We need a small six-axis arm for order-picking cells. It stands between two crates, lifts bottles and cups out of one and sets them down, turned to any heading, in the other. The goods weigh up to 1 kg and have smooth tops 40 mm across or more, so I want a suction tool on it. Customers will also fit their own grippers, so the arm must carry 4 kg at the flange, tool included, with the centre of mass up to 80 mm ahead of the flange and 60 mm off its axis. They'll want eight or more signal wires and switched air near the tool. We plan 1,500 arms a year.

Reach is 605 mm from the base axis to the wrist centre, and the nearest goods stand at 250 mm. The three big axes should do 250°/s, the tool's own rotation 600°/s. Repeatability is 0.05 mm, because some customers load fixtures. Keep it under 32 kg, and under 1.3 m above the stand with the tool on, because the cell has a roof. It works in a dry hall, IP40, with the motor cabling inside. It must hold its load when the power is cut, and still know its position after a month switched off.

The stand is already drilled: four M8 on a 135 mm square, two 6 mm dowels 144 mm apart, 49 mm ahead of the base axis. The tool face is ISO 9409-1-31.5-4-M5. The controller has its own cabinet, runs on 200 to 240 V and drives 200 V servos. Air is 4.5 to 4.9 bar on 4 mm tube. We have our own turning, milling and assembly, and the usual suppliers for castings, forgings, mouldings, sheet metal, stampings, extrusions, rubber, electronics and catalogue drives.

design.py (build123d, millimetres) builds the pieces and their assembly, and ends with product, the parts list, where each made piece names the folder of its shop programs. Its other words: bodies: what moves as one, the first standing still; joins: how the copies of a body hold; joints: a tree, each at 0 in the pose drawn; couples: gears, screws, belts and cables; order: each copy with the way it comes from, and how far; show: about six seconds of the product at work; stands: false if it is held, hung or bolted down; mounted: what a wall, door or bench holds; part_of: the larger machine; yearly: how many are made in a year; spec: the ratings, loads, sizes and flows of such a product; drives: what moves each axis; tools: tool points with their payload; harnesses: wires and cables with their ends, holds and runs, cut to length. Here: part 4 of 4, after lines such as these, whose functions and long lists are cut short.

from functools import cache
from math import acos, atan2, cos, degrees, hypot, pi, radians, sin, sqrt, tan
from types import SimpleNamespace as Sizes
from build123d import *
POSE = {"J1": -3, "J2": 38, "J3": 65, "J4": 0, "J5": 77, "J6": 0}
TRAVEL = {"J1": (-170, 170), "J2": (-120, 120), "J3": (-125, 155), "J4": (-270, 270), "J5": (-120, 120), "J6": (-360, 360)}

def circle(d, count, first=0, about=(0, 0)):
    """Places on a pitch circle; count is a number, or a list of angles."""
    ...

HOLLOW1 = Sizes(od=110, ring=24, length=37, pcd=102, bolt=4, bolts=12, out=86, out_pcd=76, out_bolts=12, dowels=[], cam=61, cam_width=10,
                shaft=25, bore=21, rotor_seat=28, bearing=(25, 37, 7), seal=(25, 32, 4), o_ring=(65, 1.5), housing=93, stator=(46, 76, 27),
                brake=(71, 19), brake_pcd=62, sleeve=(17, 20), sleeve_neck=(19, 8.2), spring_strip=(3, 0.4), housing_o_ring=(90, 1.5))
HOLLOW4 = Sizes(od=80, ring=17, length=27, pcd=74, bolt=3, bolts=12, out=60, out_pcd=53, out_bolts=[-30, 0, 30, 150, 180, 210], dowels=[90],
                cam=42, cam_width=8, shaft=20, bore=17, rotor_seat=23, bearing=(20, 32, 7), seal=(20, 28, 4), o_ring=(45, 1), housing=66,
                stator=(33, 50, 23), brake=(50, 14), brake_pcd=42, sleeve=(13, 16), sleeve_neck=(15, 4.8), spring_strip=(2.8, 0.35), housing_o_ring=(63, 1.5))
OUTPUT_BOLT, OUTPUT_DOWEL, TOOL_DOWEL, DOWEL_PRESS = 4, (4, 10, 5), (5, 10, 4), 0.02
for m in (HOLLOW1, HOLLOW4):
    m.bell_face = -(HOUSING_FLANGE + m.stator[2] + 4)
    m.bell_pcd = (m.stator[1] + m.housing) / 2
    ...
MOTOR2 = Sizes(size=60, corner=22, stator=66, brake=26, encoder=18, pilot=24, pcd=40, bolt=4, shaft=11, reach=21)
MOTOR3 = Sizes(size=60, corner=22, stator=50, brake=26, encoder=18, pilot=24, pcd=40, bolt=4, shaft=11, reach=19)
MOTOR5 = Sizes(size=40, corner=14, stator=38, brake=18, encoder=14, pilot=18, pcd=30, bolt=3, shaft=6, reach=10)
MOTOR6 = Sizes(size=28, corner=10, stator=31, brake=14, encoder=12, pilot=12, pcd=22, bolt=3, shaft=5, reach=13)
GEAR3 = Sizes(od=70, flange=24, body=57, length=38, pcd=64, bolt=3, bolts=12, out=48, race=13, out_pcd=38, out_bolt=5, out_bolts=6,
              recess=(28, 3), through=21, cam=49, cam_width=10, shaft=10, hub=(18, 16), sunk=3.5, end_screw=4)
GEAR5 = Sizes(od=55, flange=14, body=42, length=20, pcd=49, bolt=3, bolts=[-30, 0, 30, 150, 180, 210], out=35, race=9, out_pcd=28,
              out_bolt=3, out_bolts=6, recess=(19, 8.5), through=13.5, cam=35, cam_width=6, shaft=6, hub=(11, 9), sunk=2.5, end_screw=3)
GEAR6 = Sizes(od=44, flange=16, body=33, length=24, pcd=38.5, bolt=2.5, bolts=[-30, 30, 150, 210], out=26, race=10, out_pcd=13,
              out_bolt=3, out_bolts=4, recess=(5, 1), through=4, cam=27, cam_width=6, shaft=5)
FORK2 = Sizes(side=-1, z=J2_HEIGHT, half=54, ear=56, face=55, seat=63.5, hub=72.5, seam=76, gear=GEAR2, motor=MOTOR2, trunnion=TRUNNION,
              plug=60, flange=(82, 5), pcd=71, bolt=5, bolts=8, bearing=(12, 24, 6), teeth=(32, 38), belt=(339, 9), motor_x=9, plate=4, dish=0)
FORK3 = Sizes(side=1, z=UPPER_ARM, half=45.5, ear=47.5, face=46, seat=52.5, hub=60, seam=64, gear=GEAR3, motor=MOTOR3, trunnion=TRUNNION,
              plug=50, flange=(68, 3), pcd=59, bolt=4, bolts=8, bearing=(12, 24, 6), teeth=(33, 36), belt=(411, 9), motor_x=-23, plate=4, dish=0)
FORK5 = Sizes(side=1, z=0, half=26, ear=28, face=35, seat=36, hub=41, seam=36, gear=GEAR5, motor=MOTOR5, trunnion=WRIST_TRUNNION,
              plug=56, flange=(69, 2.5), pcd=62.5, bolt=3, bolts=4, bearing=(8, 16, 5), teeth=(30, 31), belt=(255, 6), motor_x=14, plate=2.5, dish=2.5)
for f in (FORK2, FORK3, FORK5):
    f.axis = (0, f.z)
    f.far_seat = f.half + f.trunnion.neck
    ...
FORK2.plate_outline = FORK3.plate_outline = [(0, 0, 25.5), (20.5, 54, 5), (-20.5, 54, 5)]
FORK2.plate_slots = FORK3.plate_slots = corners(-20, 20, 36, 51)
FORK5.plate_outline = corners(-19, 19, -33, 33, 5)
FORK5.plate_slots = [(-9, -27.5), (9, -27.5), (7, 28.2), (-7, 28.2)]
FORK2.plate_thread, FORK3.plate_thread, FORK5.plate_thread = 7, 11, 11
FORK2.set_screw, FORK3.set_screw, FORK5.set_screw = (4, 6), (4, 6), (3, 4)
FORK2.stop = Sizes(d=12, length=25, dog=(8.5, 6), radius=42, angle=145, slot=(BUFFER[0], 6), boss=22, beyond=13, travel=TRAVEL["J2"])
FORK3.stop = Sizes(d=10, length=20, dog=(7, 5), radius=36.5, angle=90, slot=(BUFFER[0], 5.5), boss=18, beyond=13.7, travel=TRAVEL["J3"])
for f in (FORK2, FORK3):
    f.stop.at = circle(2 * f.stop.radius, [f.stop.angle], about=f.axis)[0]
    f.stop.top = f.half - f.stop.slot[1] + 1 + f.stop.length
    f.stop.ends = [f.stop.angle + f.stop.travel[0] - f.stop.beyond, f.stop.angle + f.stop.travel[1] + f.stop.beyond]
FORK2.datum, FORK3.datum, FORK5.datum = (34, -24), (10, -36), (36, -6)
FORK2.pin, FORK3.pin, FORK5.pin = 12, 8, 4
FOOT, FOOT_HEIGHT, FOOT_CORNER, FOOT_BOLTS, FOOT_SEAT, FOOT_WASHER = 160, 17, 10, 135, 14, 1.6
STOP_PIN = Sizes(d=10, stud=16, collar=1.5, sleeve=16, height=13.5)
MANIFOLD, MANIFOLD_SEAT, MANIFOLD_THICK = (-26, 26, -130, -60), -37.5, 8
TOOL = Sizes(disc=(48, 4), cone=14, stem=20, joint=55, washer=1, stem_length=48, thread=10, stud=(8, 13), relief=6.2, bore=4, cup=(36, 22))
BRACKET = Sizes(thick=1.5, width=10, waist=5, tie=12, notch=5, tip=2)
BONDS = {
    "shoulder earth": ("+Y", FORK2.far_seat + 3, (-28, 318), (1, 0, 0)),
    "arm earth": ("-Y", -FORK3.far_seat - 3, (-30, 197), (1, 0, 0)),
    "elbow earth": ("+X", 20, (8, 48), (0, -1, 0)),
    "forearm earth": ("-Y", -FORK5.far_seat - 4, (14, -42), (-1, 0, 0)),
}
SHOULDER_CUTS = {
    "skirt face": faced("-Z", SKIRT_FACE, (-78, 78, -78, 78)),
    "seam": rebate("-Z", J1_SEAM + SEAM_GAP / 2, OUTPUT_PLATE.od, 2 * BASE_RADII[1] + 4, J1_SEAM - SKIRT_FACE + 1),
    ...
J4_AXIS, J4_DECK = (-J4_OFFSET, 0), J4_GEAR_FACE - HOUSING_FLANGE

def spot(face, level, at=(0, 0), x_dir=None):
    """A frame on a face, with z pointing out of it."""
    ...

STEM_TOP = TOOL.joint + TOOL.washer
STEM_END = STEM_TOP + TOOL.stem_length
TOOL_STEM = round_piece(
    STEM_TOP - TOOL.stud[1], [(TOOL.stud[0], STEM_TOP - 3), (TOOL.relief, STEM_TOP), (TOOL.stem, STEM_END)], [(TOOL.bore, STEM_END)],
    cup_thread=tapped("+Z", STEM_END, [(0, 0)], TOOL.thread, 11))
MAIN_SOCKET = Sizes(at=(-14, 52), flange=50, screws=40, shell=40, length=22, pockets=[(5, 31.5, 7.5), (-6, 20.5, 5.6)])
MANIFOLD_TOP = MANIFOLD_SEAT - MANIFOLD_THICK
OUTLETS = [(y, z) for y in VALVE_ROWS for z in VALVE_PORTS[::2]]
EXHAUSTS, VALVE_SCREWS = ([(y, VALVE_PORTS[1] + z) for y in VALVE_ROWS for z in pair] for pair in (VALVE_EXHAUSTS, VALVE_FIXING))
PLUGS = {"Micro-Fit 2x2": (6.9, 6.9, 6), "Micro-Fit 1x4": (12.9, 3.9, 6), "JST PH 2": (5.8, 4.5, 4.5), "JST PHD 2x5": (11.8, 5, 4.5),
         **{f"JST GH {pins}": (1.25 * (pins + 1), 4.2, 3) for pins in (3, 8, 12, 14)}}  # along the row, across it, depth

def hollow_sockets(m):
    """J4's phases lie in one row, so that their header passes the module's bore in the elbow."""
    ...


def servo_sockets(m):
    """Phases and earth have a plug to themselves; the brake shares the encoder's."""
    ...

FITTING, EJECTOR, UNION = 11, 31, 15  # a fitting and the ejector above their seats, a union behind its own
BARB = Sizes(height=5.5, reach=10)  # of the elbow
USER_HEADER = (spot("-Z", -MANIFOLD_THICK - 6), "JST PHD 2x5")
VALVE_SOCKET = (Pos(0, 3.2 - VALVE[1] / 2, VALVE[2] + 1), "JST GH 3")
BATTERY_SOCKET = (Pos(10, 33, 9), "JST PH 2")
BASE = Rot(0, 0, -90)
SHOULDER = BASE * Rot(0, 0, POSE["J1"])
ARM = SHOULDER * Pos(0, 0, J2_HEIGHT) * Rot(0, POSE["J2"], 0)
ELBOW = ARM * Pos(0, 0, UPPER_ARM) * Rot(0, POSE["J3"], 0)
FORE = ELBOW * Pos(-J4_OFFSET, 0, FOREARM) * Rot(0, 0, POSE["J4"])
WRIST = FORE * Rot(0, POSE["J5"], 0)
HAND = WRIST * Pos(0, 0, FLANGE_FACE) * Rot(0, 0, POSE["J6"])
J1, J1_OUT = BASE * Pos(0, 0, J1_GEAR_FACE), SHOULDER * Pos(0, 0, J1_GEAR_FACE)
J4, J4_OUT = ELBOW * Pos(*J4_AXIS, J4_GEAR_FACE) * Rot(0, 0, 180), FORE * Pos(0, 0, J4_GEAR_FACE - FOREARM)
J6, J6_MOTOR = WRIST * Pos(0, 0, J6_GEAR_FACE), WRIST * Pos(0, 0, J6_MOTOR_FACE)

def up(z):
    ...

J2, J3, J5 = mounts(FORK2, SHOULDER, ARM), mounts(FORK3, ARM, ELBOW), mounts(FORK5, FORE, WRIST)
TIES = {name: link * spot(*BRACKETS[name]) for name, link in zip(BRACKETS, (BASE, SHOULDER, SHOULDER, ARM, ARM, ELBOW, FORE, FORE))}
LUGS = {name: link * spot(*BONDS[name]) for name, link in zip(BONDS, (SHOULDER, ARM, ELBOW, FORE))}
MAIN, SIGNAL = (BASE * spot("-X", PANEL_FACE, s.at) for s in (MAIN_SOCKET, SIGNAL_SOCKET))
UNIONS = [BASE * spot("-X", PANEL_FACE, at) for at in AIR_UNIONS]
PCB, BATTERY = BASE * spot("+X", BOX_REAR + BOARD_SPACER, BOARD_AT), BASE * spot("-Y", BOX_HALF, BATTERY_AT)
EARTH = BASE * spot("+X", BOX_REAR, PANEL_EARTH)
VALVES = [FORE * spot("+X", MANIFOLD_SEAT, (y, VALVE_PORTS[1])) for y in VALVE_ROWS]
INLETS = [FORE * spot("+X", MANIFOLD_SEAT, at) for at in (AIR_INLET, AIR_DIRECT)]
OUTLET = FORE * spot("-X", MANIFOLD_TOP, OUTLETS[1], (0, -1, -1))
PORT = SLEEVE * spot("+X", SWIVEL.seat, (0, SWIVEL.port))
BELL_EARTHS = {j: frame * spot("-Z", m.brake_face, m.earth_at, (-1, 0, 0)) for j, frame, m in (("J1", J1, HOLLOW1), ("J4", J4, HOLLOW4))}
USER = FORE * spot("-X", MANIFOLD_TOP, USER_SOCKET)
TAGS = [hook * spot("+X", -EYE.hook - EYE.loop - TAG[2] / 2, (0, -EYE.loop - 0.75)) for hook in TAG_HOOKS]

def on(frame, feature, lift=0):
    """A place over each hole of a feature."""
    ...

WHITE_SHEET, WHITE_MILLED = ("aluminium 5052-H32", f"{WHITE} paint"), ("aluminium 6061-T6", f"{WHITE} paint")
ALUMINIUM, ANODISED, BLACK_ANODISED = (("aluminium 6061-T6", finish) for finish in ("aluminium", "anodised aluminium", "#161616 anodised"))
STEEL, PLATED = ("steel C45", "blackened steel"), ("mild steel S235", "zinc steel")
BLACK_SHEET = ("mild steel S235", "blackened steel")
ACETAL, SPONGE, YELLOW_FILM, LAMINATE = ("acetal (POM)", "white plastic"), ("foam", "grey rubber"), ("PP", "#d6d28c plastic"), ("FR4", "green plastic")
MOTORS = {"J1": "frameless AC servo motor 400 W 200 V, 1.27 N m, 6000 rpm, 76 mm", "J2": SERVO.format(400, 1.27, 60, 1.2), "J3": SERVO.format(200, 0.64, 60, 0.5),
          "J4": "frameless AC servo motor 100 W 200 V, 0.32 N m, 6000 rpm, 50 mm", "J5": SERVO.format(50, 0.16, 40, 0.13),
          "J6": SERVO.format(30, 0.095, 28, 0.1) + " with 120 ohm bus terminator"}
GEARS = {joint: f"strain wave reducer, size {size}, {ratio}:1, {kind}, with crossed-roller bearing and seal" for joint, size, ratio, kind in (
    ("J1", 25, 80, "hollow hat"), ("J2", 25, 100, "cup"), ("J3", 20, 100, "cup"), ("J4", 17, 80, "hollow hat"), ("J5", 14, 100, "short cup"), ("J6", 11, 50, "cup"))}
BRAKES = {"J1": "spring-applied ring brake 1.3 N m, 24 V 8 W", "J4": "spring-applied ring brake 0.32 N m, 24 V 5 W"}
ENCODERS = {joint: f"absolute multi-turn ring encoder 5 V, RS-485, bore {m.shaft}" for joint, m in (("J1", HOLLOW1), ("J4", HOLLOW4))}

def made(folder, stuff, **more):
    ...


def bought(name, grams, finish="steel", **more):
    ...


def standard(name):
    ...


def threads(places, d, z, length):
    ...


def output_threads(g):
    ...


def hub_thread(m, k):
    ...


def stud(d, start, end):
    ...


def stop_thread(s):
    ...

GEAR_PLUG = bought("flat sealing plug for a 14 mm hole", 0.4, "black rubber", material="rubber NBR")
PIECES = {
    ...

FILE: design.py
    "J2 rotor": (["J2 rotor"], bought(MOTORS["J2"], 330)),
    "J2 brake": (["shoulder"], bought(MOTORS["J2"], 420, "zinc steel")),
    "J2 encoder": (["shoulder"], bought(MOTORS["J2"], 70, "dark red plastic")),
    "J2 motor screw": (["shoulder"] * 4, standard("ISO10642 M4x12")),
    "J2 plate screw": (["shoulder"] * 4, standard("ISO4762 M4x10")),
    "J2 motor pulley": (["J2 rotor"], made("j2_motor_pulley", ANODISED)),
    "J2 gear pulley": (["J2 input"], made("j2_gear_pulley", ANODISED)),
    "J2 set screw": (["J2 rotor", "J2 input"], standard("ISO4026 M4x6")),
    "J2 belt": (["shoulder"], bought("toothed belt 339-3GT-9", 8, "black rubber", material="rubber CR")),
    "J2 support outer": (["upper arm"], bought("ball bearing 6807 2RS, 35 x 47 x 7", 20)),
    "J2 support inner": (["shoulder"], bought("ball bearing 6807 2RS, 35 x 47 x 7", 10)),
    "J2 trunnion screw": (["shoulder"] * 4, standard("ISO4762 M4x8")),
    # J3 drive
    "J3 circular spline": (["elbow"], bought(GEARS["J3"], 450)),
    "J3 flexspline": (["upper arm"], bought(GEARS["J3"], 180, threads=output_threads(GEAR3))),
    "J3 wave generator": (["J3 input"], bought(GEARS["J3"], 110)),
    "J3 gear screw": (["elbow"] * 12, standard("ISO4762 M3x30")),
    "J3 carrier": (["upper arm"], made("j3_carrier", STEEL)),
    "J3 output screw": (["upper arm"] * 6, standard("ISO4762 M5x12")),
    "J3 carrier screw": (["upper arm"] * 8, standard("ISO4762 M4x8")),
    "J3 input shaft": (["J3 input"], made("j3_input_shaft", STEEL)),
    "J3 key": (["J3 input"] * 2, bought("parallel key DIN 6885 A 3 x 3 x 10", 0.7)),
    "J3 cam washer": (["J3 input"], bought("large washer ISO 7093 for M4", 0.8)),
    "J3 cam screw": (["J3 input"], standard("ISO7380 M4x10")),
    "J3 gear plug": (["elbow"], GEAR_PLUG),
    "J3 bearing outer": (["upper arm"] * 2, bought("ball bearing 6901 2RS, 12 x 24 x 6", 7)),
    "J3 bearing inner": (["J3 input"] * 2, bought("ball bearing 6901 2RS, 12 x 24 x 6", 4)),
    "J3 stator": (["upper arm"], bought(MOTORS["J3"], 620, "black paint", threads=threads(circle(MOTOR3.pcd, 4, 45), MOTOR3.bolt, 0, -2.5 * MOTOR3.bolt))),
    "J3 rotor": (["J3 rotor"], bought(MOTORS["J3"], 240)),
    "J3 brake": (["upper arm"], bought(MOTORS["J3"], 400, "zinc steel")),
    "J3 encoder": (["upper arm"], bought(MOTORS["J3"], 70, "dark red plastic")),
    "J3 motor screw": (["upper arm"] * 4, standard("ISO10642 M4x12")),
    "J3 plate screw": (["upper arm"] * 4, standard("ISO4762 M4x10")),
    "J3 motor pulley": (["J3 rotor"], made("j3_motor_pulley", ANODISED)),
    "J3 gear pulley": (["J3 input"], made("j3_gear_pulley", ANODISED)),
    "J3 set screw": (["J3 rotor", "J3 input"], standard("ISO4026 M4x6")),
    "J3 belt": (["upper arm"], bought("toothed belt 411-3GT-9", 10, "black rubber", material="rubber CR")),
    "J3 support outer": (["elbow"], bought("ball bearing 6807 2RS, 35 x 47 x 7", 20)),
    "J3 support inner": (["upper arm"], bought("ball bearing 6807 2RS, 35 x 47 x 7", 10)),
    "J3 trunnion screw": (["upper arm"] * 4, standard("ISO4762 M4x8")),
    # Plates, trunnions and stops of J2 and J3
    "Motor plate": (["shoulder", "upper arm"], made("motor_plate", PLATED)),
    "Trunnion": (["shoulder", "upper arm"], made("trunnion", STEEL)),
    "J2 stop": (["shoulder"], bought("dog-point set screw ISO 4028 M12 x 25, 45H", 15, "blackened steel", threads=stop_thread(FORK2.stop))),
    "J3 stop": (["upper arm"], bought("dog-point set screw ISO 4028 M10 x 20, 45H", 8, "blackened steel", threads=stop_thread(FORK3.stop))),
    "Stop buffer": (["upper arm"] * 2 + ["elbow"] * 2, bought("urethane rubber buffer 10 x 5, 95 Shore A", 0.5, "black rubber", material="TPU")),
    # J4 drive
    "J4 motor housing": (["elbow"], made("j4_motor_housing", ALUMINIUM)),
    "J4 end bell": (["elbow"], made("j4_end_bell", ALUMINIUM)),
    "J4 rotor shaft": (["J4 rotor"], made("j4_rotor_shaft", STEEL)),
    "J4 stator": (["elbow"], bought(MOTORS["J4"], 140, "copper")),
    "J4 rotor": (["J4 rotor"], bought(MOTORS["J4"], 40)),
    "J4 bearing outer": (["elbow"] * 2, {"bought": "BEARING 6804"}),
    "J4 bearing inner": (["J4 rotor"] * 2, {"bought": "BEARING 6804"}),
    "J4 wave spring": (["elbow"], bought("bearing preload wave spring for a 32 mm bore, 3 mm free, 60 N at 1.5 mm", 0.7, material="spring steel", flexible=True)),
    "J4 shaft seal": (["elbow", "forearm"], bought("shaft seal 20 x 28 x 4", 2, "black rubber", material="rubber NBR")),
    "J4 O-ring": (["forearm"], {"bought": "ORING 45x1", "material": "rubber NBR"}),
    "J4 housing O-ring": (["elbow"], {"bought": "ORING 63x1.5", "material": "rubber NBR"}),
    "J4 bell screw": (["elbow"] * 4, standard("ISO4762 M3x12")),
    "J4 brake": (["elbow"], bought(BRAKES["J4"], 130, "zinc steel", threads=threads(circle(HOLLOW4.brake_pcd, 2, 90), 3, HOLLOW4.encoder_face, 6.5))),
    "J4 brake disc": (["J4 rotor"], bought(BRAKES["J4"], 18, threads=hub_thread(HOLLOW4, 1))),
    "J4 brake screw": (["elbow"] * 3, standard("ISO4762 M3x12")),
    "J4 encoder": (["elbow"], bought(ENCODERS["J4"], 20, "black plastic")),
    "J4 code disc": (["J4 rotor"], bought(ENCODERS["J4"], 15, "aluminium", threads=hub_thread(HOLLOW4, 2))),
    "J4 tail cap": (["elbow"], made("j4_tail_cap", ALUMINIUM)),
    "J4 encoder screw": (["elbow"] * 2, standard("ISO4762 M3x20")),
    "J4 wave generator": (["J4 rotor"], bought(GEARS["J4"], 60, threads=hub_thread(HOLLOW4, 0))),
    "J4 flexspline": (["elbow"], bought(GEARS["J4"], 270)),
    "J4 circular spline": (["forearm"], bought(GEARS["J4"], 200, threads=threads(circle(HOLLOW4.out_pcd, HOLLOW4.out_bolts), OUTPUT_BOLT, HOLLOW4.length, -10))),
    "J4 set screw": (["J4 rotor"] * 3, standard("ISO4026 M3x4")),
    "J4 keeper screw": (["elbow"] * 2, standard("ISO4762 M3x16")),
    "J4 earth washer": (["elbow"], {"bought": "ISO7089 M3", "finish": "brass"}),
    "J4 earth screw": (["elbow"], standard("ISO7380 M3x6")),
    "J4 cable sleeve": (["forearm"], made("j4_cable_sleeve", ACETAL)),
    "J4 gear screw": (["elbow"] * 12, standard("ISO4762 M3x30")),
    "J4 output screw": (["forearm"] * 6, standard("ISO4762 M4x16")),
    "J4 dowel": (["forearm"], bought("diamond dowel pin, hardened and ground, shank 4 m6 x 5, head 3.97 x 5", 0.8, "blackened steel")),
    "Hole plug": (["forearm"] * 6, bought("ribbed push-in plug for an 8 mm hole", 0.2, "white plastic", material="TPE")),
    # J5 drive
    "J5 circular spline": (["wrist"], bought(GEARS["J5"], 200)),
    "J5 flexspline": (["forearm"], bought(GEARS["J5"], 65, threads=output_threads(GEAR5))),
    "J5 wave generator": (["J5 input"], bought(GEARS["J5"], 35)),
    "J5 gear screw": (["wrist"] * 6, standard("ISO4762 M3x20")),
    "J5 carrier": (["forearm"], made("j5_carrier", STEEL)),
    "J5 output screw": (["forearm"] * 6, standard("ISO10642 M3x10")),
    "J5 carrier screw": (["forearm"] * 4, standard("ISO4762 M3x10")),
    "J5 input shaft": (["J5 input"], made("j5_input_shaft", STEEL)),
    "J5 cam washer": (["J5 input"], bought("large washer ISO 7093 for M3", 0.3)),
    "J5 cam screw": (["J5 input"], standard("ISO7380 M3x6")),
    "J5 gear plug": (["wrist"], GEAR_PLUG),
    "J5 bearing outer": (["forearm"] * 2, bought("ball bearing 688 2RS, 8 x 16 x 5", 2.5)),
    "J5 bearing inner": (["J5 input"] * 2, bought("ball bearing 688 2RS, 8 x 16 x 5", 1.5)),
    "J5 stator": (["forearm"], bought(MOTORS["J5"], 240, "black paint", threads=threads(circle(MOTOR5.pcd, 4, 45), MOTOR5.bolt, 0, -2.5 * MOTOR5.bolt))),
    "J5 rotor": (["J5 rotor"], bought(MOTORS["J5"], 75)),
    "J5 brake": (["forearm"], bought(MOTORS["J5"], 130, "zinc steel")),
    "J5 encoder": (["forearm"], bought(MOTORS["J5"], 35, "dark red plastic")),
    "J5 motor screw": (["forearm"] * 4, standard("ISO10642 M3x8")),
    "J5 plate screw": (["forearm"] * 4, standard("ISO4762 M3x8")),
    "J5 motor pulley": (["J5 rotor"], made("j5_motor_pulley", ANODISED)),
    "J5 gear pulley": (["J5 input"], made("j5_gear_pulley", ANODISED)),
    "J5 set screw": (["J5 rotor", "J5 input"], standard("ISO4026 M3x4")),
    "J5 belt": (["forearm"], bought("toothed belt 255-3GT-6", 4, "black rubber", material="rubber CR")),
    "J5 support outer": (["wrist"], bought("ball bearing 6705 2RS, 25 x 32 x 4", 5.0)),
    "J5 support inner": (["forearm"], bought("ball bearing 6705 2RS, 25 x 32 x 4", 2.5)),
    "J5 trunnion screw": (["forearm"] * 4, standard("ISO7380 M3x6")),
    "J5 motor plate": (["forearm"], made("j5_motor_plate", PLATED)),
    "J5 trunnion": (["forearm"], made("j5_trunnion", STEEL)),
    # J6 drive
    "J6 stator": (["wrist"], bought(MOTORS["J6"], 100, "black paint", threads=threads(circle(MOTOR6.pcd, 4, 45), MOTOR6.bolt, 0, -2.5 * MOTOR6.bolt))),
    "J6 rotor": (["J6 rotor"], bought(MOTORS["J6"], 30)),
    "J6 brake": (["wrist"], bought(MOTORS["J6"], 50, "zinc steel")),
    "J6 encoder": (["wrist"], bought(MOTORS["J6"], 20, "dark red plastic")),
    "J6 circular spline": (["wrist"], bought(GEARS["J6"], 130)),
    "J6 flexspline": (["hand"], bought(GEARS["J6"], 45, threads=output_threads(GEAR6))),
    "J6 wave generator": (["J6 rotor"], bought(GEARS["J6"], 20)),
    "J6 adapter": (["wrist"], made("j6_adapter", ALUMINIUM)),
    "J6 shaft seal": (["wrist"], bought("shaft seal 5 x 10 x 2", 0.2, "black rubber", material="rubber NBR")),
    "J6 motor screw": (["wrist"] * 4, standard("ISO10642 M3x10")),
    "J6 gear screw": (["wrist"] * 4, standard("ISO4762 M2.5x25")),
    "Flange seal": (["wrist"], bought("shaft seal 40 x 47 x 4", 3, "black rubber", material="rubber NBR")),
    "Tool flange": (["hand"], made("tool_flange", STEEL)),
    "Flange screw": (["hand"] * 4, standard("ISO4762 M3x10")),
    "Grease plug": (["wrist"], {"bought": "ISO4026 M3x4", "finish": "zinc steel"}),
    # Suction tool. Swivel and ejector ride on its spindle, and the torque arm keeps them with the wrist.
    "Tool cone": (["hand"], made("tool_cone", BLACK_ANODISED, threads=threads([(0, 0)], TOOL.stud[0], STEM_TOP, -TOOL.stud[1]))),
    "Tool stem": (["hand"], made("tool_stem", BLACK_ANODISED, threads=stud(TOOL.stud[0], STEM_TOP - 3, TOOL_STEM.start))),
    "Tool swivel": (["wrist"], made("tool_swivel", BLACK_ANODISED)),
    "Swivel bush": (["wrist"] * 2, bought("flanged polymer plain bearing 12 x 14 x 6, flange 20 x 1", 0.6, "black plastic")),
    "Swivel O-ring": (["hand"] * 2, {"bought": "ORING 9.5x1.5", "material": "rubber NBR"}),
    "Torque arm": (["wrist"], made("torque_arm", BLACK_SHEET)),
    "Torque arm screw": (["wrist"] * 2, standard("ISO10642 M3x5")),
    "Tool dowel": (["hand"], bought("diamond dowel pin, hardened and ground, shank 5 m6 x 4, head 4.97 x 6", 1.2, "blackened steel")),
    "Tool screw": (["hand"] * 4, standard("ISO7380 M5x10")),
    "Stem washer": (["hand"], bought("fibre washer 13 x 20 x 1", 0.3, "dark red plastic")),
    "Cup bellows": (["hand"], bought("bellows suction cup 36 mm with soft lip, M10 stud", 12, "#1e7d32 plastic", threads=stud(TOOL.thread, 0, -8))),
    "Cup lip": (["hand"], bought("bellows suction cup 36 mm with soft lip, M10 stud", 2, "#e3d414 plastic")),
    "Ejector": (["wrist"], bought("in-line vacuum ejector, 0.5 mm nozzle, -85 kPa and 7 l/min at 0.45 MPa, M5, for 4 mm tube", 12, "black plastic", threads=stud(5, 0, -3))),
    # Air and user lines
    "Air manifold": (["forearm"], made("air_manifold", WHITE_MILLED)),
    "Manifold screw": (["forearm"] * 4, standard("ISO4762 M3x10")),
    "Gallery plug": (["forearm"], standard("ISO4026 M3x4")),
    "Valve": (["forearm"] * 2, bought("5/2 double-solenoid valve 24 V 0.35 W, 0.7 MPa, base mounted with gasket", 16, "grey plastic")),
    "Valve screw": (["forearm"] * 4, standard("ISO4762 M2x16")),
    "Air elbow": (["forearm"], bought("barb elbow M5 for 4 mm tube", 3, "nickel", threads=stud(5, 0, -3))),
    "Port plug": (["forearm"] * 3, bought("blanking plug M5 with gasket", 1, "#1c3350 plastic", threads=stud(5, 0, -3))),
    "Air outlet": (["forearm"], bought("barb fitting M5 for 4 mm tube", 1, "#1c3350 plastic", threads=stud(5, 0, -3))),
    "Air inlet": (["forearm"] * 2, bought("push-in fitting M5 for 4 mm tube", 3, "#14202e plastic", threads=stud(5, 0, -3))),
    "Silencer": (["forearm"] * 4, bought("flush exhaust silencer M3 with sintered insert", 0.2, "nickel", threads=stud(3, 0, -4))),
    "User socket": (["forearm"], bought("10-pole round panel socket 30 V 1.5 A with rear header", 12, "blackened steel", threads=stud(12, 4, -MANIFOLD_THICK))),
    "Socket nut": (["forearm"], bought("ring nut M12 for a panel socket", 1.5, "blackened steel", threads=threads([(0, 0)], 12, 0, 3))),
    # Base fittings
    "Connector panel": (["base"], made("connector_panel", WHITE_SHEET)),
    "Panel screw": (["base"] * 4, standard("ISO4762 M3x8")),
    "Main receptacle": (["base"], bought("37-pole motor and encoder receptacle 500 V 5 A with rear headers", 110, "aluminium")),
    "Signal receptacle": (["base"], bought("16-pole signal receptacle 30 V 2 A with rear header", 30, "aluminium")),
    "Receptacle screw": (["base"] * 8, standard("ISO4762 M3x6")),
    "Air union": (["base"] * 2, bought("bulkhead push-in union for 4 mm tube, M8", 6, "nickel", threads=stud(8, 0, -UNION))),
    "Union nut": (["base"] * 2, standard("ISO4035 M8")),
    "Earth stud": (["base"], standard("ISO7380 M4x10")),
    "Earth nut": (["base"], standard("ISO4032 M4")),
    "Foot earth screw": (["base"], standard("ISO7380 M4x6")),
    "Earth washer": (["base"] * 2, {"bought": "ISO7089 M4", "finish": "brass"}),
    "Backup board": (["base"], made("backup_board", LAMINATE)),
    "Board spacer": (["base"] * 4, bought("nylon spacer 3.2 x 6 x 5", 0.2, "white plastic")),
    "Board screw": (["base"] * 4, standard("ISO4762 M3x10")),
    "Battery lid": (["base"], made("battery_lid", WHITE_SHEET)),
    "Battery lid screw": (["base"] * 4, standard("ISO7380 M3x8")),
    "Battery holder": (["base"], bought("holder for two AA cells in parallel, with blocking diodes and header", 18, "black plastic")),
    "Cell": (["base"] * 2, bought("lithium cell ER14505, 3.6 V 2.6 Ah, primary", 18, "purple plastic")),
    "Holder screw": (["base"] * 2, standard("ISO4762 M3x6")),
    "Floor plate": (["base"], made("floor_plate", PLATED)),
    "Floor screw": (["base"] * 4, standard("ISO7380 M3x8")),
    "J1 stop": (["base"], bought("hardened stop pin 10 x 12 with collar and M10 stud", 18, "blackened steel", threads=stud(STOP_PIN.d, 0, -STOP_PIN.stud))),
    "J1 buffer": (["base"], bought("urethane rubber sleeve 10 x 16 x 12, 95 Shore A", 1.8, "black rubber", material="TPU")),
    "Foot bolt": (["base"] * 4, bought("socket screw M8 into the stand", 17, "zinc steel", hosted=True, threads=stud(8, 0, -FOOT_SEAT - FOOT_WASHER))),
    "Foot washer": (["base"] * 4, {"bought": "ISO7089 M8"}),
    # Lids, brackets and tags
    "Elbow lid": (["elbow"], made("elbow_lid", WHITE_SHEET)),
    "Elbow lid screw": (["elbow"] * 4, standard("ISO7380 M3x8")),
    "Neck lid": (["upper arm"], made("neck_lid", WHITE_SHEET)),
    "Neck lid screw": (["upper arm"] * 4, standard("ISO7380 M3x6")),
    "Cable bracket": (["base", "shoulder", "shoulder", "upper arm", "upper arm", "elbow", "forearm", "forearm"], made("cable_bracket", PLATED)),
    "Bracket screw": (["shoulder", "upper arm", "upper arm", "elbow", "forearm", "forearm"], standard("ISO7380 M3x6")),
    "Base spacer": (["base"], bought("aluminium spacer 3.2 x 8 x 3", 0.3, "aluminium")),
    "Base bracket screw": (["base"], standard("ISO7380 M3x8")),
    "Turret spacer": (["shoulder"], bought("aluminium spacer 3.2 x 8 x 15", 1.6, "aluminium")),
    "Turret bracket screw": (["shoulder"], standard("ISO7380 M3x25")),
    "Link earth washer": (["shoulder", "upper arm", "elbow", "forearm"], {"bought": "ISO7089 M3", "finish": "brass"}),
    "Link earth screw": (["shoulder", "upper arm", "elbow", "forearm"], standard("ISO7380 M3x5")),
    "Blanking screw": (["shoulder"] * 2, {"bought": "ISO4026 M4x6", "finish": "zinc steel"}),
    "Eyebolt": (["shoulder"] * 2, bought("eyebolt JIS B 1168 M8", 30, "zinc steel", threads=stud(8, 0, -12))),
    "Tag hook": (["shoulder"] * 2, bought("wire S-hook 22 x 1.6", 0.8, "blackened steel")),
    "Tag": (["left tag", "right tag"], made("tag", YELLOW_FILM)),
}


def each(*names):
    """All copies of the named pieces; the name of one copy or of a group stands for itself."""
    return [copy for name in names for copy in ([f"{name}-{k + 1}" for k in range(len(PIECES[name][0]))] if name in PIECES else [name])]


def at(frame, x=0, y=0, z=0):
    return [round(v, 3) for v in (frame * Pos(x, y, z)).position]


def way(frame, x=0, y=0, z=0):
    return [round(v, 6) for v in (frame * Pos(x, y, z)).position - frame.position]


LINKS = ["base", "shoulder", "upper arm", "elbow", "forearm", "wrist", "hand"]
BODIES = {link: [] for link in LINKS}
for name, (owners, _) in PIECES.items():
    for copy, owner in zip(each(name), owners):
        BODIES.setdefault(owner, []).append(copy)


# ---------------------------------------------------------------- Joints and gearing
def hinge(name, parent, moves, frame, axis=(0, 0, 1), **more):
    return {"name": name, "type": "hinge", "on": parent, "moves": moves, "at": at(frame), "axis": way(frame, *axis), **more}


AXES = {"J1": (J1, 1), "J2": (J2.axis, FORK2.side), "J3": (J3.axis, FORK3.side), "J4": (J4, 1), "J5": (J5.axis, FORK5.side), "J6": (J6, 1)}
JOINTS = [hinge(j, LINKS[k], LINKS[k + 1], frame, (0, 0, sense), range=[end - POSE[j] for end in TRAVEL[j]]) for k, (j, (frame, sense)) in enumerate(AXES.items())]
COUPLES = []
for j, link, frame, ratio, output in (("J1", "base", J1, 81, "circular spline"), ("J4", "elbow", J4, 81, "circular spline"), ("J6", "wrist", J6_MOTOR, -50, "flexspline")):
    JOINTS.append(hinge(f"{j} rotor", link, f"{j} rotor", frame))
    COUPLES.append({"follows": f"{j} rotor", "drive": j, "ratio": ratio, "between": each(f"{j} wave generator", f"{j} {output}"), "unit": True})
for j, link, frames, f in (("J2", "shoulder", J2, FORK2), ("J3", "upper arm", J3, FORK3), ("J5", "forearm", J5, FORK5)):
    JOINTS += [hinge(f"{j} input", link, f"{j} input", frames.output, (0, 0, f.side)), hinge(f"{j} rotor", link, f"{j} rotor", frames.motor, (0, 0, f.side))]
    COUPLES += [{"follows": f"{j} input", "drive": j, "ratio": 101, "between": each(f"{j} wave generator", f"{j} circular spline"), "unit": True},
                {"follows": f"{j} rotor", "drive": f"{j} input", "between": each(f"{j} motor pulley", f"{j} gear pulley"), "belt": f"{j} belt-1"}]

# The transport tags dangle from the eyebolts; the connector box swings them aside as the shoulder turns.
JOINTS += [hinge(tag, "shoulder", tag, frame, (0, 0, side), slack=True) for tag, frame, side in zip(("left tag", "right tag"), TAGS, (1, -1))]

# The sleeves are pressed and barbed; J6's wave generator is driven by the shaft's flat and bonded against sliding.
JOINS = [["J1 cable sleeve-1", "Output plate-1", "press"], ["J4 cable sleeve-1", "Forearm-1", "press"], ["Flange seal-1", "Wrist-1", "press"],
         ["J4 dowel-1", "Forearm-1", "press"], ["Tool dowel-1", "Tool cone-1", "press"], ["J6 shaft seal-1", "J6 adapter-1", "press"],
         ["J6 wave generator-1", "J6 rotor-1", "glue"], *[[plug, "Forearm-1", "press"] for plug in each("Hole plug")],
         ["J1 buffer-1", "J1 stop-1", "press"], *[[pad, link, "glue"] for pad, link in zip(each("Stop buffer"), each("Upper arm") * 2 + each("Elbow") * 2)]]
for k in (1, 2):
    JOINS += [[f"Tag hook-{k}", f"Eyebolt-{k}", "linked"], [f"Cell-{k}", "Battery holder-1", "snap"], [f"Swivel bush-{k}", "Tool swivel-1", "press"]]
for j, driven in (("J1", "Output plate-1"), ("J4", "Forearm-1")):
    JOINS += [[*each(f"{j} stator", f"{j} motor housing"), "glue"], [*each(f"{j} rotor", f"{j} rotor shaft"), "glue"],
              [f"{j} shaft seal-1", f"{j} motor housing-1", "press"], [f"{j} shaft seal-2", driven, "press"],
              *[[inner, f"{j} rotor shaft-1", "press"] for inner in each(f"{j} bearing inner")]]
for j, link, stub in (("J2", "Upper arm-1", "Trunnion-1"), ("J3", "Elbow-1", "Trunnion-2"), ("J5", "Wrist-1", "J5 trunnion-1")):
    JOINS += [[f"{j} support outer-1", link, "press"], [f"{j} support inner-1", stub, "press"],
              [*each(f"{j} gear plug", f"{j} circular spline"), "press"], *[[inner, f"{j} input shaft-1", "press"] for inner in each(f"{j} bearing inner")]]


# ---------------------------------------------------------------- Order of assembly
def put(side, *names, travel=180):
    """One step for each name, all from the same side; names in a tuple go in together."""
    return [{"put": each(*name) if isinstance(name, tuple) else each(name), "from": side, "travel": travel} for name in names]


def group(name, *parts):
    return [{"group": name, "steps": [step for part in parts for step in part]}]


def rings(name, k=1):
    return f"{name} outer-{k}", f"{name} inner-{k}"


def servo(j):
    return f"{j} stator", f"{j} rotor", f"{j} brake", f"{j} encoder"


def reducer(j):
    return f"{j} circular spline", f"{j} flexspline", f"{j} wave generator"


def hollow_module(j, frame):
    front, rear, side = way(frame, z=1), way(frame, z=-1), way(frame, x=1)
    return group(f"{j} shaft", put(front, f"{j} rotor shaft", f"{j} rotor", rings(f"{j} bearing"))) + group(
        f"{j} module", put(rear, f"{j} motor housing", f"{j} stator", f"{j} wave spring", f"@{j} shaft", f"{j} end bell", f"{j} bell screw", rings(f"{j} bearing", 2)),
        put(rear, f"{j} earth washer", f"{j} earth screw", (f"{j} brake", f"{j} brake disc"), f"{j} brake screw"), put(side, f"{j} set screw-2"),
        put(rear, (f"{j} encoder", f"{j} code disc")), put(side, f"{j} set screw-3"), put(rear, f"{j} tail cap", f"{j} encoder screw"),
        put(front, f"{j} shaft seal-1", f"{j} wave generator"), put(side, f"{j} set screw-1"),
        put(front, f"{j} housing O-ring", reducer(j)[:2], f"{j} keeper screw", f"{j} O-ring"))

def shaft_with_bearings(j, frames, *keys):
    return group(f"{j} shaft", put(way(frames.axis, z=-1), f"{j} input shaft", rings(f"{j} bearing")), put(way(frames.axis, z=1), rings(f"{j} bearing", 2)),
                 put(way(frames.axis, x=1), *keys))


def cam_clamp(j, frames):
    return put(way(frames.axis, z=-1), f"{j} cam washer", f"{j} cam screw", f"{j} gear plug")


def keyed_input(j, frames):
    """The shaft goes in through one ear of the fork, and its end screw through the other."""
    return [*shaft_with_bearings(j, frames, f"{j} key"), *put(way(frames.axis, z=1), f"@{j} shaft"), *cam_clamp(j, frames)]


def carrier_side(j, frames):
    """The carrier ties the inner link's gear to one ear of the fork."""
    return [*put(way(frames.axis, z=1), f"{j} carrier", f"{j} output screw", f"{j} carrier screw", f"{j} gear pulley"), *put(way(frames.driven, x=1), f"{j} set screw-2")]


def trunnion_side(j, frames, stub):
    """The trunnion ties its support bearing to the other."""
    return put(way(frames.axis, z=-1), stub, f"{j} trunnion screw")


def belt_drive(j, frames, mount):
    """The belt goes in with its motor, and slides onto the gear pulley's open end. The plate is then drawn back to tension it, and its screws are tightened."""
    out = way(frames.axis, z=1)
    # On the bench the belt is a free loop, far wider than the motor pulley's flange: it is passed over, and drawn in behind it.
    return [*group(f"{j} motor", put(out, servo(j), mount, f"{j} motor screw", f"{j} motor pulley"), put(way(frames.driver, x=1), f"{j} set screw-1"),
                   [{"put": [f"{j} belt-1"], "path": [way(frames.axis, y=-60), way(frames.axis, z=30)]}]),
            *put(out, f"@{j} motor", f"{j} plate screw")]


def bracket(name, *fasteners):
    return put(way(TIES[name], z=1), *fasteners[:-1], f"Cable bracket-{list(TIES).index(name) + 1}", fasteners[-1])


ABOVE, BELOW = [0, 0, 1], [0, 0, -1]
ORDER = [
    *hollow_module("J1", J1),
    *group("output plate", put(BELOW, "Output plate", "J1 shaft seal-2", "J1 cable sleeve")),
    *group("turret", put(ABOVE, "@J1 module", "@output plate", "J1 output screw"), bracket("turret", "Turret spacer", "Turret bracket screw"),
           put(ABOVE, "Shoulder"), put(BELOW, "Shoulder bolt")),
    *put(ABOVE, "Base", "@turret", "J1 stop", "J1 buffer"), *put(BELOW, "J1 gear screw"),
    *group("upper arm", put(way(ARM, y=-1), "Upper arm", reducer("J2"), "J2 gear screw"), put(way(ARM, y=1), rings("J2 support"), ("Stop buffer-1", "Stop buffer-2"))),
    *put(way(ARM, z=1), "@upper arm"), *keyed_input("J2", J2), *carrier_side("J2", J2), *trunnion_side("J2", J2, "Trunnion-1"), *put(way(ARM, y=1), "J2 stop"),
    *group("elbow", put(way(ELBOW, y=1), "Elbow", reducer("J3"), "J3 gear screw"),
           [{"put": ["Cable bracket-6"], "path": [way(ELBOW, y=-12), way(ELBOW, x=8, z=-19), way(ELBOW, y=-60)]}],
           put(way(ELBOW, y=-1), "Bracket screw-4", rings("J3 support"), ("Stop buffer-3", "Stop buffer-4"))),
    *put(way(ARM, z=1), "@elbow"), *keyed_input("J3", J3), *carrier_side("J3", J3), *trunnion_side("J3", J3, "Trunnion-2"), *put(way(ARM, y=-1), "J3 stop"),
    *hollow_module("J4", J4), *put(way(J4, z=1), "@J4 module", "J4 gear screw"),
    *group("forearm", put(way(FORE, z=-1), "Forearm", "J4 dowel", "J4 shaft seal-2", "J4 cable sleeve")), *put(way(FORE, z=1), "@forearm", "J4 output screw", "Hole plug"),
    # The wrist is still empty when its trunnion is pressed in: an anvil passes through the gear's bore and backs the bearing's inner ring.
    *group("wrist", put(way(WRIST, y=-1), "Wrist", rings("J5 support"))), *put(way(FORE, z=1), "@wrist"), *trunnion_side("J5", J5, "J5 trunnion"),
    *shaft_with_bearings("J5", J5), *group("J5 gear", put(way(FORE, y=1), reducer("J5"), "@J5 shaft"), cam_clamp("J5", J5)),
    *put(way(FORE, y=1), "@J5 gear", "J5 gear screw"), *carrier_side("J5", J5),
    *group("J6 drive", put(way(WRIST, z=1), servo("J6"), "J6 adapter", "J6 motor screw", "J6 shaft seal")),
    *put(way(WRIST, z=1), "@J6 drive", reducer("J6"), "J6 gear screw", "Flange seal", "Tool flange", "Flange screw"), *put(way(WRIST, x=-1), "Grease plug"),
    *[step for k, name in enumerate(list(TIES)[2:]) if name != "elbow" for step in bracket(name, f"Bracket screw-{k + 1}")],
    *[step for k, place in enumerate(LUGS.values(), 1) for step in put(way(place, z=1), f"Link earth washer-{k}", f"Link earth screw-{k}")],
    *group("floor", put(ABOVE, "Floor plate"), bracket("base", "Base spacer", "Base bracket screw")), *put(BELOW, "@floor", "Floor screw"),
    *group("manifold", put(way(FORE, x=1), "Air manifold", "User socket", "Air inlet", "Valve", "Valve screw"), put(way(FORE, y=-1), "Gallery plug"),
           put(way(FORE, x=-1), "Socket nut", "Air elbow", "Air outlet", "Silencer", "Port plug")),
    *put(way(FORE, x=-1), "@manifold", "Manifold screw"),
    *belt_drive("J2", J2, "Motor plate-1"), *belt_drive("J3", J3, "Motor plate-2"), *belt_drive("J5", J5, "J5 motor plate"),
    *group("panel", put(way(BASE, x=-1), "Connector panel", "Main receptacle", "Signal receptacle", "Receptacle screw", "Air union", "Earth stud"),
           put(way(BASE, x=1), "Union nut", "Earth washer-1", "Earth nut", "Board spacer", "Backup board", "Board screw")),
    *put(way(BASE, x=-1), "@panel", "Panel screw"),
    *group("battery", put(way(BASE, y=-1), "Battery lid", "Battery holder", "Holder screw", "Cell")), *put(way(BASE, y=1), "@battery", "Battery lid screw"),
    *put(way(ARM, y=-1), "Neck lid", "Neck lid screw"), *put(way(ELBOW, x=1), "Elbow lid", "Elbow lid screw"), *put(way(WRIST, z=-1), "Wrist cap", "Cap screw"),
    *[step for link, frame in (("Shoulder", SHOULDER), ("Arm", ARM), ("Forearm", FORE)) for side, y in (("left", 1), ("right", -1))
      for step in put(way(frame, y=y), f"{link} gasket {side}", f"{link} cover {side}", f"{link} screw {side}")],
    *group("tool", put(way(HAND, z=-1), "Tool cone", "Tool dowel"), put(way(HAND, z=1), "Swivel O-ring-1", "Swivel O-ring-2")),
    *group("swivel", put(way(HAND, z=-1), "Tool swivel", "Swivel bush-1"), put(way(HAND, z=1), "Swivel bush-2")),
    *put(way(HAND, z=1), "@tool", "Tool screw", "@swivel", "Stem washer", "Tool stem", ("Cup bellows", "Cup lip")),
    *put(way(PORT, z=1), "Torque arm", "Torque arm screw", "Ejector"),
    *put(way(SHOULDER, y=1), "Eyebolt-1"), *put(way(SHOULDER, y=-1), "Eyebolt-2"), *put(way(on(SHOULDER, SHOULDER_CUTS["service threads"])[0], z=1), "Blanking screw"),
    *put(way(SHOULDER, y=1), "Tag-1"), {"put": ["Tag hook-1"], "in_place": "opened"}, *put(way(SHOULDER, y=-1), "Tag-2"), {"put": ["Tag hook-2"], "in_place": "opened"},
    *[{"put": [f"{name}-{k}", f"{name}-{k + 1}"], "path": [[0, 0, 35], way(BASE, y=y)]} for name in ("Foot washer", "Foot bolt") for k, y in ((1, -120), (3, 120))],
    *put(way(BASE, x=1), "Earth washer-2", "Foot earth screw"),
]

# ---------------------------------------------------------------- Wiring
# The controller stands in its own cabinet and feeds these rails through the main receptacle:
#   200 V three-phase from six servo drivers: J1 and J2 2.6 A (7.8 peak), J3 1.5 A (4.5), J4 0.9 A (2.7), J5 0.6 A (1.8), J6 0.4 A (1.2);
#   24 V from six brake outputs, 1.4 A in all;
#   5 V 0.3 A and one RS-485 pair, through the backup board to the six encoders; the board adds 3.6 V from the two cells.
# The stop button opens the controller's contactor, which cuts the drivers and the brake outputs, so the spring brakes close.
# The signal receptacle carries 24 V from four valve outputs and ten user lines. One hose feeds the valves, the other the spare direct port.
# Coil A of valve 1 lets air to the ejector, which draws the cup down; coil B shuts it off, and the cup vents through the ejector. Valve 2 is spare.
# The bus is a screened twisted pair, ended by 120 ohms in the controller and in J6's encoder; its screen is earthed at the controller.
# Across the joints the harness is loose fine-stranded PTFE wire, greased, in a slack braid: such wire bears 2500 degrees a metre, and no joint asks half of that.
PHASES = {"J1": ("AWG22", 2.6), "J2": ("AWG22", 2.6), "J3": ("AWG24", 1.5), "J4": ("AWG26", 0.9), "J5": ("AWG26", 0.6), "J6": ("AWG28", 0.4)}
BRAKE_AMPS = {"J1": 0.33, "J2": 0.3, "J3": 0.3, "J4": 0.2, "J5": 0.17, "J6": 0.1}
ENCODER_AMPS, HOSE = 0.05, 4
SUPPLY, PAIR = {"+5V": (1, "red"), "GND": (2, "black"), "VB": (6, "orange")}, {"SD+": (3, "blue"), "SD-": (4, "white"), "SCREEN": (5, "grey")}  # pin, colour
SUPPLY_WIRE = {"+5V": "AWG26", "GND": "AWG26", "VB": "AWG28"}
BUS_PINS = len(SUPPLY) + len(PAIR)
USER_COLOURS = ["brown", "red", "orange", "yellow", "green", "blue", "violet", "grey", "white", "black"]


def end(copy, frame, by, **more):
    return {"on": copy, "by": by, "at": at(frame), "out": way(frame, z=1), "row": way(frame, x=1), **more}


def plug(copy, frame, header, label):
    return end(copy, frame * header[0], header[1], keyed=f"marker sleeve {label} and the length of its branch")


def lug(copy, frame, d):
    return {"on": copy, "by": f"ring M{d}", "at": at(frame), "out": way(frame, x=1), "row": way(frame, z=1)}


def rear(frame, depth, y=0):
    return frame * Pos(0, y, -depth) * Rot(180, 0, 0)


ENDS = {
    "power": end("Main receptacle-1", rear(MAIN, 10, MAIN_SOCKET.pockets[0][0]), "Micro-Fit 2x10"),
    "control": end("Main receptacle-1", rear(MAIN, 10, MAIN_SOCKET.pockets[1][0]), "JST PHD 2x9"),
    "signal": end("Signal receptacle-1", rear(SIGNAL, 10), "JST PHD 2x8"),
    "earth": lug("Earth stud-1", EARTH, 4),
    "bus in": {"board": "Backup board-1", "ref": "J1"}, "bus out": {"board": "Backup board-1", "ref": "J2"},
    "user": end("User socket-1", USER * USER_HEADER[0], USER_HEADER[1]),
    **{name: lug(f"Link earth screw-{k}", place, 3) for k, (name, place) in enumerate(LUGS.items(), 1)},
}
for k in (1, 2):
    ENDS |= {f"union {k}": end(f"Air union-{k}", rear(UNIONS[k - 1], UNION), "fitting"),
             f"inlet {k}": end(f"Air inlet-{k}", INLETS[k - 1] * up(FITTING), "fitting", after="Manifold screw-4"),
             f"valve {k}": {**plug(f"Valve-{k}", VALVES[k - 1], VALVE_SOCKET, f"V{k}"), "after": "Manifold screw-4"}}
for j, frame, m in (("J1", J1, HOLLOW1), ("J4", J4, HOLLOW4)):
    ENDS |= {f"{j} {part}".replace("stator", "power"): plug(f"{j} {part}-1", frame, header, j) for part, header in hollow_sockets(m).items()}
for j, frame, m in (("J2", J2.motor, MOTOR2), ("J3", J3.motor, MOTOR3), ("J5", J5.motor, MOTOR5), ("J6", J6_MOTOR, MOTOR6)):
    ENDS |= {f"{j} {part}": plug(f"{j} encoder-1", frame, header, j) for part, header in servo_sockets(m).items()}

HOLDS = {name: {"tie": f"Cable bracket-{k + 1}", "at": at(frame, BRACKET.tie, 0, BRACKET.thick + {"base": 7, "ear": 6.5, "neck": 7, "fork": 2.5}.get(name, 5.5)), "along": way(frame, x=1)}
         for k, (name, frame) in enumerate(TIES.items())}
HOLDS["base"]["after"] = "Floor screw-4"
HOLDS["wrist"] = {"tie": "J6 encoder-1", "at": at(WRIST, 0, -15.5, -24.5), "along": way(WRIST, z=1)}
HOLDS["box"] = {"at": at(BASE, -88, 0, 34), "along": way(BASE, 0.8, 0, -0.6)}

RUNS = [
    *[[name, length, "box"] for name, length in (("power", 60), ("control", 68), ("signal", 78), ("earth", 95), ("bus in", 95), ("bus out", 90), ("union 1", 62), ("union 2", 58))],
    ["box", 65, at(BASE, -55, 0, 45), "J1 power"], ["box", 70, at(BASE, -50, 16, 38), "J1 brake"], ["box", 75, at(BASE, -45, -14, 27), "J1 encoder"],
    # Under J1 the bundle lies in a loose coil round the axis, which winds up and opens as the shoulder turns.
    {"via": ["box", 60, "base", 385, at(BASE, 0, 45, 14), at(BASE, 40, 20, 12), at(BASE, 38, -22, 12), at(BASE, 10, -26, 13), at(BASE, 0, -6, 22), at(BASE, 0, 0, 42),
             at(BASE, 0, 0, 165), at(SHOULDER, 0, 8, 184), "turret"], "cover": "braid"},
    # Service loops: J2's motor is plugged outside the shoulder, and then pushed in.
    {"via": ["turret", 175, at(SHOULDER, 14, 12, 184), at(SHOULDER, 45, 10, 188), at(SHOULDER, 52, 38, 203), at(SHOULDER, 28, 66, 218), "J2 power"], "cover": "sleeve"},
    {"via": ["turret", 170, at(SHOULDER, -14, 12, 184), at(SHOULDER, -40, 14, 192), at(SHOULDER, -40, 44, 208), at(SHOULDER, -16, 66, 222), "J2 encoder"], "cover": "sleeve"},
    {"via": ["turret", 135, at(SHOULDER, -6, 60, 199), at(SHOULDER, -12, 66, 228), at(SHOULDER, 0, 69, 270), "ear"], "cover": "ties"},
    {"via": ["ear", 205, at(SHOULDER, 0, 74, 326), at(SHOULDER, 0, 58, 346), at(ARM, -3, 36, 8), at(ARM, -18, 22, 45), "neck"], "cover": "braid"},
    ["neck", 145, at(ARM, -28, 8, 100), at(ARM, -30, -35, 110), at(ARM, -30, -60, 134), "J3 power"],
    ["neck", 140, at(ARM, -25, 8, 104), at(ARM, -25, -35, 114), at(ARM, -23, -56, 136), "J3 encoder"],
    {"via": ["neck", 150, at(ARM, -18, 8, 100), at(ARM, -16, -35, 108), at(ARM, -14, -58, 126), "arm"], "cover": "ties"},
    {"via": ["arm", 212, at(ARM, 3, -62, 230), at(ARM, 1, -64, 280), at(ARM, 0, -50, 305), at(ELBOW, -9, -22, 5), "elbow"], "cover": "braid"},
    {"via": ["elbow", 78, at(ELBOW, 12, -7, 52), at(ELBOW, 21, -1, 72), "J4 power"], "cover": "sleeve"},
    {"via": ["elbow", 68, at(ELBOW, 10, -13, 50), at(ELBOW, 16, -12, 66), "J4 brake"], "cover": "sleeve"},
    {"via": ["elbow", 60, at(ELBOW, 6, 0, 50), "J4 encoder"], "cover": "sleeve"},
    # The elbow's tie parts J3 from J4, which has a slack loop in the elbow's round end.
    {"via": ["elbow", 330, at(ELBOW, 16, -14, 36), at(ELBOW, 33, -16, 10), at(ELBOW, 20, -16, -27), at(ELBOW, -18, -14, -29), at(ELBOW, -34, -12, 0),
             at(ELBOW, -24, -9, 36), at(ELBOW, *J4_AXIS, 68), at(ELBOW, *J4_AXIS, 168), "forearm"], "cover": "braid"},
    ["forearm", 42, "inlet 1"], ["forearm", 47, at(FORE, -10, 4, -101), "inlet 2"],
    ["forearm", 90, at(FORE, -8, 4, -108), at(FORE, -12, 22, -110), at(FORE, -13, 23, -92), at(FORE, -14, 14, -80), "user"],
    ["forearm", 33, at(FORE, -8, -10, -110), "valve 1"], ["forearm", 27, at(FORE, -9, -4, -111), "valve 2"],
    ["forearm", 80, at(FORE, 4, -12, -108), at(FORE, 6, -42, -100), "J5 power"], ["forearm", 85, at(FORE, 8, -12, -109), at(FORE, 18, -42, -100), "J5 encoder"],
    ["forearm", 95, at(FORE, -5, -12, -108), at(FORE, -14, -37, -100), at(FORE, -17, -41, -75), "fork"],
    ["fork", 105, at(FORE, -4, -39, -12), at(FORE, 0, -30, 2), at(WRIST, 0, -18, -4), "wrist"],
    ["wrist", 28, at(WRIST, 4, -11, -36), "J6 power"], ["wrist", 28, at(WRIST, -4, -11, -36), "J6 encoder"],
    ["ear", 36, "shoulder earth"], ["arm", 46, "arm earth"], ["elbow", 42, "elbow earth"], ["fork", 32, "forearm earth"],
]

# Each motor has its own phases and brake pair. The bus goes into an encoder on six contacts and on from six others: one wire to a contact.
# Earth is an AWG20 trunk from casting to casting, 0.07 ohm to the forearm. Each lug has a 1.5 mm2 barrel for the trunk and its motor's branch,
# so pulling a plug takes the earth off nothing else. The wrist is earthed by J6's frame; the bonded stators of J1 and J4 have a strap to the end bell.
EARTH_TRUNK = ["earth", *BONDS]
WIRES = [["PE", "power.19", "earth.1", "AWG20 green-yellow PTFE flex"],
         *[["PE", f"{a}.1", f"{b}.1", "AWG20 green-yellow PTFE flex"] for a, b in zip(EARTH_TRUNK, EARTH_TRUNK[1:])],
         *[[net, f"control.{12 + pin}", f"bus in.{pin}", f"{SUPPLY_WIRE[net]} {colour} PTFE flex", 6 * ENCODER_AMPS] for net, (pin, colour) in SUPPLY.items() if net != "VB"],
         *[[f"USER {k}", f"signal.{k}", f"user.{k}", f"AWG28 {colour} PTFE flex", 0.5] for k, colour in enumerate(USER_COLOURS, 1)],
         *[[f"VALVE {k} {coil}", f"signal.{7 + 3 * k + n}", f"valve {k}.{n}", f"AWG28 {colour} PTFE flex", 0.02]
           for k in (1, 2) for n, (coil, colour) in enumerate((("A", "black"), ("+24V", "red"), ("B", "white")), 1)]]


def bus_pair(start, offset, to):
    return {"kind": "2x0.08 screened twisted pair PTFE robot cable", "d": 1.6, "from": start, "to": to,
            "cores": [[net, str(offset + pin), str(pin), colour, 0.02] for net, (pin, colour) in PAIR.items()]}


CABLES = [bus_pair("control", 12, "bus in"), *[{"kind": "PU hose", "d": HOSE, "from": f"union {k}", "to": f"inlet {k}"} for k in (1, 2)]]
bus, offset = "bus out", 0
for k, (j, (size, amps)) in enumerate(PHASES.items()):
    coil, spare = (f"{j} brake", 0) if j in BRAKES else (f"{j} encoder", BUS_PINS * (1 if j == "J6" else 2))
    WIRES += [[f"{j} {phase}", f"power.{3 * k + n}", f"{j} power.{n}", f"{size} {colour} PTFE flex 600 V", amps]
              for n, (phase, colour) in enumerate(zip("UVW", ("red", "white", "black")), 1)]
    WIRES.append(["PE", f"{EARTH_TRUNK[min(k, len(BONDS))]}.1", f"{j} power.4", "AWG22 green-yellow PTFE flex"])
    WIRES += [[f"{j} BRAKE{pole}", f"control.{2 * k + n}", f"{coil}.{spare + n}", f"AWG28 {colour} PTFE flex", BRAKE_AMPS[j]]
              for n, (pole, colour) in enumerate((("+", "yellow"), ("-", "blue")), 1)]
    WIRES += [[net, f"{bus}.{offset + pin}", f"{j} encoder.{pin}", f"{SUPPLY_WIRE[net]} {colour} PTFE flex", 0.02 if net == "VB" else round((6 - k) * ENCODER_AMPS, 2)]
              for net, (pin, colour) in SUPPLY.items()]
    CABLES.append(bus_pair(bus, offset, f"{j} encoder"))
    bus, offset = f"{j} encoder", BUS_PINS


def earth_strap(j, frame, m, length):
    place, housing = hollow_sockets(m)["stator"]
    ends = {"stator": end(f"{j} stator-1", frame * place * Pos(PLUGS[housing][0] / 2 + 1, 0, 0), "lead"), "bell": lug(f"{j} earth screw-1", BELL_EARTHS[j], 3)}
    return {"name": f"{j} earth strap", "after": f"{j} earth screw-1", "ends": ends, "runs": [["stator", length, "bell"]],
            "wires": [["PE", "stator.1", "bell.1", "AWG22 green-yellow PTFE"]]}


HARNESSES = [
    earth_strap("J1", J1, HOLLOW1, 58), earth_strap("J4", J4, HOLLOW4, 38),
    {"name": "Arm", "after": "Link earth screw-4", "ends": ENDS, "holds": HOLDS, "runs": RUNS, "wires": WIRES, "cables": CABLES},
    {"name": "Battery", "after": "Panel screw-4",
     "ends": {"board": {"board": "Backup board-1", "ref": "J3"}, "cells": end("Battery holder-1", BATTERY * BATTERY_SOCKET[0], BATTERY_SOCKET[1])},
     "runs": [["board", 90, "cells"]],
     "wires": [["VBAT", "cells.1", "board.1", "AWG26 red", 0.01], ["GND", "cells.2", "board.2", "AWG26 black", 0.01]]},
    {"name": "Tool",
     "ends": {"outlet": end("Air elbow-1", OUTLET * spot("+X", BARB.reach, (0, BARB.height)), "fitting"), "ejector": end("Ejector-1", PORT * up(EJECTOR), "fitting")},
     "runs": [["outlet", 300, at(FORE, -38, -56, -112), at(FORE, 30, -66, -105), at(FORE, 95, -35, -75), "ejector"]],
     "cables": [{"kind": "clear PU hose", "d": HOSE, "from": "outlet", "to": "ejector"}]},
]


product = {
    "name": "Six-axis pick-and-place arm with suction tool",
    "yearly": 1500,
    "pieces": {name: entry for name, (_, entry) in PIECES.items()},
    "bodies": BODIES,
    "joins": JOINS,
    "joints": JOINTS,
    "couples": COUPLES,
    # No torque passes the gear's rating, or what the motor gives through its ratio at 70%.
    "drives": [{"joint": j, "by": each(f"{j} stator", f"{j} rotor"), "rated": rated, "peak": peak, "speed": speed, "brake": True} for j, rated, peak, speed in (
        ("J1", 70, 178, 425), ("J2", 87, 204, 283), ("J3", 40, 82, 309), ("J4", 18, 53, 425), ("J5", 7.7, 19, 327), ("J6", 3.3, 8.3, 680))],
    "tools": [{"on": "Tool flange-1", "at": at(HAND), "payload_kg": 4}],
    "harnesses": HARNESSES,
    "order": ORDER,
    "show": [{"move": {"J1": -45, "J2": -8, "J3": 15, "J5": -7, "J6": -160, "right tag": 88}, "seconds": 1},
             {"move": {"J2": 14, "J3": 25, "J5": -39}, "seconds": 0.7},
             {"move": {"J2": -28, "J3": 15, "J5": 13}, "seconds": 0.7},
             {"move": {"J1": 0, "J2": -48, "J4": 90, "J5": -30, "J6": 20, "right tag": 0}, "seconds": 1},
             {"move": {"J1": 52, "J2": -20, "J4": 0, "J5": 5, "J6": 210, "left tag": 90}, "seconds": 1},
             {"move": {"J2": 12, "J3": 28, "J5": -40}, "seconds": 0.8},
             {"move": {"J1": 0, "J2": 0, "J3": 0, "J5": 0, "J6": 0, "left tag": 0}, "seconds": 1.2}],
    "part_of": "order-picking cell, to whose stand it is bolted",
    "stands": False,
    "mounted": each("Base"),
    "spec": {"grams": 28200,
             "mates": [["Tool flange-1", "PCD 31.5"]],
             # Supply to the first valve; its idle port to the exhaust; cup to ejector, where the 0.85 bar lie below the atmosphere
             "flows": [{"of": "air", "bar": 4.9, "in": at(INLETS[0], z=FITTING - 2), "out": at(OUTLET, BARB.reach - 2, 0, BARB.height), "bore": 1.5},
                       {"of": "air", "bar": 4.9, "in": at(FORE, MANIFOLD_SEAT - 2, *OUTLETS[0]), "out": at(FORE, MANIFOLD_TOP + 1, *EXHAUSTS[0]), "bore": 1.5},
                       {"of": "air", "bar": 0.85, "in": at(HAND, z=STEM_END + 2), "out": at(PORT, z=5), "bore": 1.5}]},
}
